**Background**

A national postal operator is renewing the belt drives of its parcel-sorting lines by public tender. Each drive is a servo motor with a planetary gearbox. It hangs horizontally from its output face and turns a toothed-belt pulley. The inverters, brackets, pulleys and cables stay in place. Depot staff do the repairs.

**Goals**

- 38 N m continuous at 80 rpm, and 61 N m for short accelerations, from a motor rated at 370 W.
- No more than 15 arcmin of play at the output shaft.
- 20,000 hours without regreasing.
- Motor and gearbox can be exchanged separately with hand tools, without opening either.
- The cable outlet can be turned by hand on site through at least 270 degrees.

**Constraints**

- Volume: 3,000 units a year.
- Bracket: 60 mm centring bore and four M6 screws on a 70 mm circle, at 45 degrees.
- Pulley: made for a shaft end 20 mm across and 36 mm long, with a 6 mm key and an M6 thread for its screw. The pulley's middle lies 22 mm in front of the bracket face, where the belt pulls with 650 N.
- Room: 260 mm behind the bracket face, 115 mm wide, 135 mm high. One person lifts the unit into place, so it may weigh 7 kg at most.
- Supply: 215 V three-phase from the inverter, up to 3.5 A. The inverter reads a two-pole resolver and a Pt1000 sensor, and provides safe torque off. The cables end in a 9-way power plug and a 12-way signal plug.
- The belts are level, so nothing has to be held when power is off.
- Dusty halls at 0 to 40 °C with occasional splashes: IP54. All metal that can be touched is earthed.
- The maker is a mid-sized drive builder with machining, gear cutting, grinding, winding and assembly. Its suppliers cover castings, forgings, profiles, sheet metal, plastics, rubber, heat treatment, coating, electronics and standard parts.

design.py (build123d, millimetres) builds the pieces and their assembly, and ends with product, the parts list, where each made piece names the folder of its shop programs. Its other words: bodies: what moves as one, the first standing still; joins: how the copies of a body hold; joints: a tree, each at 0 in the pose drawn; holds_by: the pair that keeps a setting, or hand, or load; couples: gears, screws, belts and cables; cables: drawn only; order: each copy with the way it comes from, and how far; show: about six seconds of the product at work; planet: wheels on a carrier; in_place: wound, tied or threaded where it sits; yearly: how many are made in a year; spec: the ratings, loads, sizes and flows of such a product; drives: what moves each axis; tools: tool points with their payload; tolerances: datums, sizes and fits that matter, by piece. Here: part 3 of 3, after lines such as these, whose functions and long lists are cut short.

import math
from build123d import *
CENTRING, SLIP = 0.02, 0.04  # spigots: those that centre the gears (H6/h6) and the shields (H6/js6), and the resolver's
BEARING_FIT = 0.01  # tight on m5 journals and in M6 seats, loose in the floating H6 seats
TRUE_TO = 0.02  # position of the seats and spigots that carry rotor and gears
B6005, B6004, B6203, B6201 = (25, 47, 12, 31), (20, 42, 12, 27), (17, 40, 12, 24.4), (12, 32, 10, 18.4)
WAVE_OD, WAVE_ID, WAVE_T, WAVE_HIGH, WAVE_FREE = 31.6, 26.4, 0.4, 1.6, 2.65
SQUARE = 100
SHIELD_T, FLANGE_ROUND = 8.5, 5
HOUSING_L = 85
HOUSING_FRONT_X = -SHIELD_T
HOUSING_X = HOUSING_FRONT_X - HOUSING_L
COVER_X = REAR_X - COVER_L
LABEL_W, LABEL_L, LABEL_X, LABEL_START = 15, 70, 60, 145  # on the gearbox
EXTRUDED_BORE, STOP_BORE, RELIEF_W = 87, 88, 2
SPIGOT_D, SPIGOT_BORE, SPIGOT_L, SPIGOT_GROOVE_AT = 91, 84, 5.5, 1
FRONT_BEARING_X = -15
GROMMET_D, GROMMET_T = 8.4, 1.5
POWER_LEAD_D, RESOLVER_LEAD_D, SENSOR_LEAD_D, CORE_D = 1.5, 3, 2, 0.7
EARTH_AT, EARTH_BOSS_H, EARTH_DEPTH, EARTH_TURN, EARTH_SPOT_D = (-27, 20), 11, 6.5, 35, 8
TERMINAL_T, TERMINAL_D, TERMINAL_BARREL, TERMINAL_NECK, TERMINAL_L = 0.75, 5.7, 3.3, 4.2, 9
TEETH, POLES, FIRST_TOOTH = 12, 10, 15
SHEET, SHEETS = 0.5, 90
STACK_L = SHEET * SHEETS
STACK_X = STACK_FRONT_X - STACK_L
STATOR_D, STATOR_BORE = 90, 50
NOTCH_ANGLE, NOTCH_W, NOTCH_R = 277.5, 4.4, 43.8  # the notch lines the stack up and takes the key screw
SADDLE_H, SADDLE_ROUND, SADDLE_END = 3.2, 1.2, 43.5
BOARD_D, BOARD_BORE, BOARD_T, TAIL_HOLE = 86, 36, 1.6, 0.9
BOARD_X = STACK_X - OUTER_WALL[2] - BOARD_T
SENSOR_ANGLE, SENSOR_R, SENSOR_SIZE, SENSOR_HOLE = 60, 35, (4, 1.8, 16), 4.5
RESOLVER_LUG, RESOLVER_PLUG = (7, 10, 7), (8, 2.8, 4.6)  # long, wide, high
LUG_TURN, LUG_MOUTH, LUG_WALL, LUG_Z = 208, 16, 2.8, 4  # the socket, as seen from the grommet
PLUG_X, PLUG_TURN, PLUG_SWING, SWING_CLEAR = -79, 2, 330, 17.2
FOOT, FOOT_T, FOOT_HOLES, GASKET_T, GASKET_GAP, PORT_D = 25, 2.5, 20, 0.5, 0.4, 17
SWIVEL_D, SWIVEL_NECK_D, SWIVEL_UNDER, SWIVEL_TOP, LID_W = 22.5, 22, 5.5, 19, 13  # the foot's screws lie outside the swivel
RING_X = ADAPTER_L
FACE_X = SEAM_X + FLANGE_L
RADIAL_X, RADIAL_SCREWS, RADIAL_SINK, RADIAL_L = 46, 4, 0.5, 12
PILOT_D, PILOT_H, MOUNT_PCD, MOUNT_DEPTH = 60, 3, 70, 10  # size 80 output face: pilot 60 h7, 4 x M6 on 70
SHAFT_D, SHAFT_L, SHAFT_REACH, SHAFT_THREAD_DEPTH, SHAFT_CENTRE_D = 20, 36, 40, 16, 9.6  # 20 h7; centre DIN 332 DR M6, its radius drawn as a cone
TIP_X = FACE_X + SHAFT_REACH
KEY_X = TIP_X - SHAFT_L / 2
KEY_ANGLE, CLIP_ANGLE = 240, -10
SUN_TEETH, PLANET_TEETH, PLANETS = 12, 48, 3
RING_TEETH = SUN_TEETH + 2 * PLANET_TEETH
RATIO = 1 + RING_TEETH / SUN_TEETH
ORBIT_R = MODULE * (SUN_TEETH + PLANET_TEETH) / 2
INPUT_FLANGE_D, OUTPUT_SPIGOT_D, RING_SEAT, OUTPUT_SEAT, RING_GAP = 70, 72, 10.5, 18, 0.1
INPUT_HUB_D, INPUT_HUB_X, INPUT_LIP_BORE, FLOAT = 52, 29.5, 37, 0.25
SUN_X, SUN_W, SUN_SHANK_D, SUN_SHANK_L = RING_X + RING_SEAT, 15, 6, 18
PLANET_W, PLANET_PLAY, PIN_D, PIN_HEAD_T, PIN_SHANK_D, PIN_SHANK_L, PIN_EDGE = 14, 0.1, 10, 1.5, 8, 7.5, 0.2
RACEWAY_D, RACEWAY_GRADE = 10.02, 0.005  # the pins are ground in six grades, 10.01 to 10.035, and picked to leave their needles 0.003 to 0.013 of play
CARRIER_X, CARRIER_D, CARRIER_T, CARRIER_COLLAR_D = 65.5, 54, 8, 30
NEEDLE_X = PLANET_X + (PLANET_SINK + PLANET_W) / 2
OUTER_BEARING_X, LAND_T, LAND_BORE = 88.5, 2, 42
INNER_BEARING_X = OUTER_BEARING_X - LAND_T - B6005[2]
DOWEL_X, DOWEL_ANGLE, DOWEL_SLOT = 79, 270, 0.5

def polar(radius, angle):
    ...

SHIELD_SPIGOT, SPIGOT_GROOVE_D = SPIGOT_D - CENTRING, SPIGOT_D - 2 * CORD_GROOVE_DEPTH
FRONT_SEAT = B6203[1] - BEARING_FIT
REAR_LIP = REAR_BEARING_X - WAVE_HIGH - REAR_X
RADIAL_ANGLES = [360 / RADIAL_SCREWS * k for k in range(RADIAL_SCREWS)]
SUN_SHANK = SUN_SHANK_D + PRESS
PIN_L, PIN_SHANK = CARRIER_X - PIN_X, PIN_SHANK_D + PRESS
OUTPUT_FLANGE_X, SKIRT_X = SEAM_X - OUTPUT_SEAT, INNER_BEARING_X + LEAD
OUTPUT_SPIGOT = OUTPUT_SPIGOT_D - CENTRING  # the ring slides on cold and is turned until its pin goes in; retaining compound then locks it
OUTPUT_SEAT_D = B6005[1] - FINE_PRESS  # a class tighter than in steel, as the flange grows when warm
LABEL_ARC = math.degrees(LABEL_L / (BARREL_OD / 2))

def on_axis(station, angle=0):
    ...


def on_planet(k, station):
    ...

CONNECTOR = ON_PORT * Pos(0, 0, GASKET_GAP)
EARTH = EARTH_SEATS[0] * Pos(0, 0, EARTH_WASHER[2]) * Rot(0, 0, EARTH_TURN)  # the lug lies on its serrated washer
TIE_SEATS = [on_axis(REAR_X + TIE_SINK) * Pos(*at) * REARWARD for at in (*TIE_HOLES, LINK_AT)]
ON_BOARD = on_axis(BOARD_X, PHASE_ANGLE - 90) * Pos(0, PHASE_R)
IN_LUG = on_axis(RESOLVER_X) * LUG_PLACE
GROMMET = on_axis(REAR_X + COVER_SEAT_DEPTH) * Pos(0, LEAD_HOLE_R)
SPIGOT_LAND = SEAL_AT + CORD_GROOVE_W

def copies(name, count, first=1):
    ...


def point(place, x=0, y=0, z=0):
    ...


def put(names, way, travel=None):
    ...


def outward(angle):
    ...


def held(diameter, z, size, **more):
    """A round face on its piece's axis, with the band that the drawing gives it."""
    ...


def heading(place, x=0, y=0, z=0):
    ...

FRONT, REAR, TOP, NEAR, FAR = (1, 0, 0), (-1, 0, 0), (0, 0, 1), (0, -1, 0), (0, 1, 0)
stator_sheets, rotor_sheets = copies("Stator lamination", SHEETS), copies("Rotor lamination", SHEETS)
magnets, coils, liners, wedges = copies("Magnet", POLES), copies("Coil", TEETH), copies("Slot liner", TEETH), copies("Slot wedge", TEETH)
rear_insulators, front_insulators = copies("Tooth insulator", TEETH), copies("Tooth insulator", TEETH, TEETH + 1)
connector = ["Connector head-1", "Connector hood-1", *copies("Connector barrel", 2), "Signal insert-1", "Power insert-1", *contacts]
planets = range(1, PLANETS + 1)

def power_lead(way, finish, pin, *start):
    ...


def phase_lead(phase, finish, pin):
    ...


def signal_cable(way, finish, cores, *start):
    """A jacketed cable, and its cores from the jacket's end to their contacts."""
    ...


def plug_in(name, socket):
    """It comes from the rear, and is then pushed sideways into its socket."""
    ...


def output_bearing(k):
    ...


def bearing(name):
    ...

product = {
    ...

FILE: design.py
    "tolerances": {
        "Motor housing": {"features": [*[held(SPIGOT_D, z, "H6", position=TRUE_TO) for z in (SPIGOT_L / 2, HOUSING_L - SPIGOT_L / 2)],
                                       held(STATOR_D, STACK_X + STACK_L / 2 - HOUSING_X, "H6")]},
        "Front shield": {"features": [held(SHIELD_SPIGOT, HOUSING_FRONT_X - SPIGOT_LAND, "js6", position=TRUE_TO),
                                      held(FRONT_SEAT, FRONT_BEARING_X + B6203[2] / 2, "JS6", position=TRUE_TO)]},
        "Rear shield": {"features": [held(SHIELD_SPIGOT, SHIELD_T + SPIGOT_LAND, "js6"),
                                     held(B6201[1] + BEARING_FIT, REAR_LIP + WAVE_HIGH, "JS6", position=TRUE_TO)]},
        "Input flange": {"features": [held(INPUT_FLANGE_D - CENTRING, RING_X + 2 - INPUT_HUB_X, "h6", position=TRUE_TO)]},
        "Sun gear": {"features": [held(SUN_SHANK, -SUN_SHANK_L / 2, "h5")]},
        "Planet pin": {"features": [held(PIN_SHANK, PIN_L + PIN_SHANK_L / 2, "h5"), held(RACEWAY_D, PIN_L / 2, [-RACEWAY_GRADE, 0])]},
        "Carrier shaft": {"features": [*[{"at": [*polar(ORBIT_R, 360 / PLANETS * k), CARRIER_T / 2], "d": PIN_SHANK_D, "size": "H6", "position": TRUE_TO} for k in range(PLANETS)],
                                       held(SHAFT_D, TIP_X - SHAFT_L + 2 - CARRIER_X, "h7")]},
        "Output flange": {"features": [*[held(OUTPUT_SEAT_D, x + B6005[2] / 2 - OUTPUT_FLANGE_X, "JS6", position=TRUE_TO) for x in (INNER_BEARING_X, OUTER_BEARING_X)],
                                       held(OUTPUT_SPIGOT, OUTPUT_SEAT / 2, "h6", position=TRUE_TO), held(PILOT_D, FACE_X + PILOT_H / 2 - OUTPUT_FLANGE_X, "h7")]},
    },
    "bodies": {
        "frame": ["Motor housing-1"],
        "rotor": ["Motor shaft-1", *rotor_sheets, *copies("Balancing plate", 2), *magnets, "Magnet band-1", "Front bearing inner ring-1",
                  "Rear bearing inner ring-1", "Motor shaft circlip-1", "Resolver rotor-1", "Resolver washer-1", "Shaft end screw-1",
                  "Input shaft-1", "Clamp ring-1", "Clamp screw-1", "Clamp pin-1", "Input bearing inner ring-1", "Input shaft circlip-1", "Sun gear-1"],
        "carrier": ["Carrier shaft-1", *copies("Planet pin", PLANETS), *copies("Needle cage", PLANETS), *copies("Thrust washer", 2 * PLANETS),
                    *copies("Output bearing inner ring", 2), "Bearing spacer-1", "Bearing shim-1", "Output circlip-1", "Key-1"],
        **{f"planet {k}": [f"Planet gear-{k}", f"Needle cup-{k}"] for k in planets},
        "connector": [*connector, "Lid screw-1"],
    },

    "joins": [
        *[[a, b, "glue"] for sheets in (stator_sheets, rotor_sheets) for a, b in zip(sheets, sheets[1:])],  # bonding varnish, baked
        *[[sheet, "Motor housing-1", "press"] for sheet in stator_sheets[int(RELIEF_W / SHEET):]],  # shrunk in
        *[[coil, insulator, "glue"] for coil, insulator in zip(coils * 2, rear_insulators + front_insulators)],  # impregnating resin
        *[[coil, liner, "glue"] for coil, liner in zip(coils, liners)],
        *[[wedge, liner, "glue"] for wedge, liner in zip(wedges, liners)],
        *[[piece, "Interconnect board-1", "solder"] for piece in (*coils, "Phase socket-1")],
        ["Phase plug-1", "Phase socket-1", "press"],
        ["Resolver plug-1", "Resolver stator-1", "press"],
        ["Temperature sensor-1", "Coil-2", "glue"],
        *[[piece, "Motor shaft-1", "press"] for piece in rotor_sheets + copies("Balancing plate", 2)],
        *[[plate, sheet, "glue"] for plate, sheet in zip(copies("Balancing plate", 2), (rotor_sheets[0], rotor_sheets[-1]))],  # so that they hold when hot
        *[[magnet, rotor_sheets[SHEETS // 2], "glue"] for magnet in magnets],
        *[[magnet, "Magnet band-1", "glue"] for magnet in magnets],
        ["Front bearing inner ring-1", "Motor shaft-1", "press"],
        ["Rear bearing inner ring-1", "Motor shaft-1", "press"],
        ["Front bearing outer ring-1", "Front shield-1", "press"],
        *[[f"{name} bearing O-ring-1", piece, "press"] for name, seat in (("Rear", "Rear shield-1"), ("Input", "Input flange-1"))
          for piece in (seat, f"{name} bearing outer ring-1")],  # squeezed rubber: the floating ring can't creep round, but still slides along
        ["Front bore circlip-1", "Front shield-1", "snap"],
        ["Motor shaft circlip-1", "Motor shaft-1", "snap"],
        ["Grommet-1", "Rear shield-1", "snap"],
        ["Lead clamp-1", "Motor housing-1", "press"],
        ["Rating plate-1", "Motor housing-1", "glue"],
        ["Hot surface sign-1", "Motor housing-1", "glue"],
        ["Clamp ring-1", "Input shaft-1", "clamp"],
        ["Clamp pin-1", "Clamp ring-1", "press"],
        ["Input shaft-1", "Motor shaft-1", "clamp"],
        ["Sun gear-1", "Input shaft-1", "press"],
        ["Input bearing inner ring-1", "Input shaft-1", "press"],
        ["Input shaft circlip-1", "Input shaft-1", "snap"],
        ["Input bore circlip-1", "Input flange-1", "snap"],
        *[[f"Needle cup-{k}", f"Planet gear-{k}", "press"] for k in planets],
        *[[f"Planet pin-{k}", "Carrier shaft-1", "press"] for k in planets],
        *[[f"Output bearing inner ring-{k}", "Carrier shaft-1", "press"] for k in (1, 2)],
        *[[f"Output bearing outer ring-{k}", "Output flange-1", "press"] for k in (1, 2)],
        ["Output circlip-1", "Carrier shaft-1", "snap"],
        ["Key-1", "Carrier shaft-1", "press"],
        ["Output flange-1", "Ring gear-1", "glue"],
        *[["Spring pin-1", piece, "press"] for piece in ("Ring gear-1", "Output flange-1")],
        ["Input flange-1", "Ring gear-1", "glue"],  # a sealant that can be undone keeps the grease in; the radial screws carry the load
        *[[screw, piece, "glue"] for screws, piece in (  # thread lock, which also seals the through holes
            (["Shaft end screw-1"], "Motor shaft-1"), (["Access plug-1"], "Adapter-1"), (["Stator key screw-1", *copies("Connector screw", 4)], "Motor housing-1"),
            (copies("Radial screw", RADIAL_SCREWS) + copies("Adapter screw", 4), "Input flange-1"), (copies("Resolver screw", 3), "Rear shield-1"),
            (copies("Tie screw", 4), "Front shield-1")) for screw in screws],
        ["Gearbox label-1", "Ring gear-1", "glue"],
    ],
    "joints": [
        {"name": "output", "type": "hinge", "on": "frame", "moves": "carrier", "at": point(on_axis(OUTER_BEARING_X)), "axis": list(FRONT)},
        {"name": "rotor", "type": "hinge", "on": "frame", "moves": "rotor", "at": point(on_axis(FRONT_BEARING_X)), "axis": list(FRONT)},
        *[{"name": f"planet {k}", "type": "hinge", "on": "carrier", "moves": f"planet {k}", "at": point(on_planet(k - 1, NEEDLE_X)), "axis": list(FRONT)} for k in planets],
        {"name": "connector", "type": "hinge", "on": "frame", "moves": "connector", "at": point(CONNECTOR, z=SWIVEL_UNDER), "axis": list(TOP),
         "range": [-PLUG_SWING / 2, PLUG_SWING / 2], "holds_by": ["Connector foot-1", "Connector head-1"]},  # set by hand; its friction and stops lie inside the unit
    ],
    "couples": [
        *[{"follows": f"planet {k}", "drive": "output", "ratio": -RING_TEETH / PLANET_TEETH, "between": [f"Planet gear-{k}", "Ring gear-1"], "planet": True} for k in planets],
        {"follows": "rotor", "drive": "output", "ratio": RATIO, "between": ["Sun gear-1", "Planet gear-1"], "planet": True},
    ],
    # Hot, the motor gives 4.4 N m at 2.15 A and 6.9 at 3.5 A: at 94 %, 41 and 65 N m at the shaft. The gearbox is rated at 38 and 61.
    "drives": [{"joint": "output", "by": [stator_sheets[SHEETS // 2], "Magnet-1"], "rated": 38, "peak": 61, "speed": 480, "brake": False}],
    "tools": [{"on": "Carrier shaft-1", "at": point(on_axis(KEY_X)), "payload_kg": 66}],  # the rated 650 N across the shaft
    # Supply, from the servo inverter outside, which has the fuses and the current limit; its safe torque off is the stop circuit:
    #   U, V, W  up to 215 V, 2.15 A (3.3 A peak, as set in the inverter) on 0.5 mm2, power contacts 1 to 3, to the plug on the interconnect board
    #   earth    0.5 mm2, power contact 4, to its own screw in the rear shield; on through the housing's earth screw, the tie screws and the bare joint faces
    #   resolver 7 V 10 kHz 50 mA and the sine and cosine returns, six screened cores in a 600 V PTFE jacket, six signal contacts, to the plug on the resolver
    #   Pt1000   1 mA from the inverter's temperature input, two cores in a 600 V PTFE jacket, two signal contacts
    # Each lead has 10 mm to spare above the lead clamp for the connector's swing; the earth lead and the resolver's
    # have a loop, so that the rear shield can lie beside the open motor. They are drawn without these
    "cables": [
        phase_lead("U", "black plastic", 3),
        phase_lead("V", "brown plastic", 2),
        phase_lead("W", "grey plastic", 1),
        power_lead("earth", "#9ab52a plastic", 0, *[(point(EARTH, TERMINAL_L + more, 0, TERMINAL_BARREL / 2), outward(EARTH_TURN)) for more in (-2, 4)]),
        *signal_cable("resolver", "#3c8a46 plastic", (("red", 7), ("black", 11), ("yellow", 0), ("blue", 1), ("white", 5), ("brown", 6)),
                      *[(point(IN_LUG, along), heading(IN_LUG, x=1)) for along in (RESOLVER_PLUG[0] / 2, LUG_MOUTH - 3 * RESOLVER_LEAD_D)],
                      *[(point(GROMMET, z=z), FRONT) for z in (-GROMMET_T, 2 * GROMMET_T)]),
        *signal_cable("sensor", "white plastic", (("red", 2), ("red", 4)),
                      *[(point(on_axis(x, SENSOR_ANGLE), SENSOR_R), REAR) for x in (STACK_X - SADDLE_H, BOARD_X + BOARD_T / 2)],
                      (point(on_axis(BOARD_X - 5.2, SENSOR_ANGLE), SENSOR_R - 2, 5.7), outward(SENSOR_ANGLE + 105))),
    ],
    "order": [
        {"put": ["Motor housing-1"]},
        {"group": "stator", "steps": [
            {"put": [stator_sheets[0]]},
            *[put(sheet, FRONT, 5) for sheet in stator_sheets[1:]],
            put(liners, FRONT, 50),
            put(rear_insulators, REAR, 10),
            put(front_insulators, FRONT, 10),
            {"put": coils, "in_place": "wound"},
            put(wedges, FRONT, 60),
            {"group": "board", "steps": [{"put": ["Interconnect board-1"]}, put("Phase socket-1", REAR, 5)]},
            put("@board", REAR, 10)]},
        put("@stator", FRONT, 80),
        put("Stator key screw-1", outward(NOTCH_ANGLE), 10),
        {"group": "rotor", "steps": [
            {"put": ["Motor shaft-1"]},
            put("Balancing plate-1", REAR, 95),
            {"group": "rotor pack", "steps": [  # stacked on two pins through its holes and baked, then pressed on as one
                {"put": [rotor_sheets[0]]},
                *[put(sheet, REAR, 5) for sheet in rotor_sheets[1:]]]},
            put("@rotor pack", REAR, 95),
            *[put(magnet, outward(360 / POLES * k), 10) for k, magnet in enumerate(magnets)],
            put("Balancing plate-2", REAR, 50),  # after the magnets, so that it takes up the stack's tolerance
            {"put": ["Magnet band-1"], "in_place": "wound"},
            put(bearing("Rear"), REAR, 35),
            {"group": "front shield", "steps": [
                {"put": ["Front shield-1"]},
                put(bearing("Front"), REAR, 25),
                put("Front bore circlip-1", REAR, 10),
                put("Shield O-ring-1", REAR, 15)]},
            put("@front shield", FRONT, 55),
            put("Motor shaft circlip-1", FRONT, 40)]},
        put("@rotor", FRONT, 115),
        put("Earth washer-2", TOP, 30),
        put("Earth screw-2", TOP, 30),
        # The connector comes with its loom, made up and tested on the bench; the loom's ends drop through the port into the open rear
        put("Lead clamp-1", TOP, 15),
        put("Connector gasket-1", TOP, 10),
        put(["Connector foot-1", *connector], TOP, 15),
        put("Lid screw-1", TOP, 10),
        put(["Connector screw-2", "Connector screw-4"], TOP, 25),
        put(["Connector screw-1", "Connector screw-3"], TOP, 25),  # under the barrels: a quarter turn of the head each way uncovers one of them
        put("Temperature sensor-1", REAR, 40),
        plug_in("Phase plug-1", ON_BOARD),
        {"group": "rear shield", "steps": [
            {"put": ["Rear shield-1"]},
            put("Shield O-ring-2", FRONT, 15),
            put("Wave spring-1", FRONT, 20),
            put("Rear bearing O-ring-1", FRONT, 10),
            put("Earth washer-1", FRONT, 15),
            put("Earth terminal-1", FRONT, 15),
            put("Earth screw-1", FRONT, 15)]},
        put("@rear shield", REAR, 35),  # the resolver's plug is passed through it first
        put(copies("Serrated washer", len(TIE_SEATS)), REAR, 10),
        put([*copies("Tie screw", 4), "Housing earth screw-1"], REAR, 105),
        put("Grommet-1", REAR, 10),
        put(["Resolver stator-1", "Resolver rotor-1"], REAR, 20),
        put(["Resolver washer-1", *copies("Resolver screw", 3)], REAR, 25),
        put("Shaft end screw-1", REAR, 15),
        plug_in("Resolver plug-1", IN_LUG),
        put("Cover O-ring-1", REAR, 25),
        put("Rear cover-1", REAR, 30),
        put(copies("Sealing washer", 3), REAR, 35),
        put(copies("Cover screw", 3), REAR, 45),
        {"group": "gearbox", "steps": [
            {"put": ["Output flange-1"]},
            put(output_bearing(1), REAR, 20),
            put("Bearing spacer-1", FRONT, 20),
            put(output_bearing(2), FRONT, 20),
            {"group": "carrier", "steps": [
                {"put": ["Carrier shaft-1"]},
                put("Bearing shim-1", FRONT, 70),
                *[step for k in planets for step in (
                    {"group": f"planet {k}", "steps": [
                        {"put": [f"Planet gear-{k}"]},
                        put([f"Needle cup-{k}", f"Needle cage-{k}"], FRONT, 15),
                        put(copies("Thrust washer", 1, 2 * k - 1), REAR, 5),
                        put(f"Planet pin-{k}", REAR, 25),  # of the grade that the needles gauge to in their pressed-in cup
                        put(copies("Thrust washer", 1, 2 * k), FRONT, 12)]},
                    put(f"@planet {k}", REAR, 15))]]},
            put("@carrier", REAR, 70),
            put("Output circlip-1", FRONT, 45),
            put("Ring gear-1", REAR, 40),
            put("Spring pin-1", outward(DOWEL_ANGLE), 15),
            {"group": "input", "steps": [
                {"put": ["Input shaft-1"]},
                put("Sun gear-1", FRONT, 20),
                put(bearing("Input"), FRONT, 35),
                put("Input shaft circlip-1", FRONT, 20),
                {"group": "input flange", "steps": [{"put": ["Input flange-1"]}, put("Input bearing O-ring-1", REAR, 15)]},
                put("@input flange", FRONT, 40),
                put("Input bore circlip-1", REAR, 35),
                put("Clamp ring-1", REAR, 20),
                put("Clamp pin-1", NEAR, 20),
                put("Clamp screw-1", NEAR, 40)]},  # left loose here
            put("@input", REAR, 30),
            *[put(f"Radial screw-{k + 1}", outward(a), 15) for k, a in enumerate(RADIAL_ANGLES)],
            put("Adapter-1", REAR, 40),
            put(copies("Adapter screw", 4), REAR, 55)]},
        put("@gearbox", FRONT, 35),
        put(copies("Flange washer", 4), REAR, 100),
        put(copies("Flange screw", 4), REAR, 120),
        put("Access plug-1", NEAR, 15),
        put("Key-1", outward(KEY_ANGLE), 10),
        put("Rating plate-1", FAR, 5),
        put("Hot surface sign-1", NEAR, 5),
        put("Gearbox label-1", outward(LABEL_START + LABEL_ARC / 2), 15),
    ],
    "show": [{"move": {"output": 360}, "seconds": 2}, {"move": {"output": 270}, "seconds": 1}, {"move": {"output": 180}, "seconds": 1}, {"move": {"output": 0}, "seconds": 2}],
    "spec": {
        "grams": 6000,
        "size": [TIP_X - COVER_X, SQUARE, SQUARE + GASKET_GAP + SWIVEL_TOP],
        "volts": 215,
        "watts": 370,  # at the motor's shaft
        "ip": 54,
        "mates": [["Output flange-1", f"PCD {MOUNT_PCD}"]],
        "loads": [{"on": "Carrier shaft-1", "newtons": 650, "way": [0, 0, -1], "at": point(on_axis(KEY_X))}, {"joint": "output", "newton_metres": 38}],
    },
}
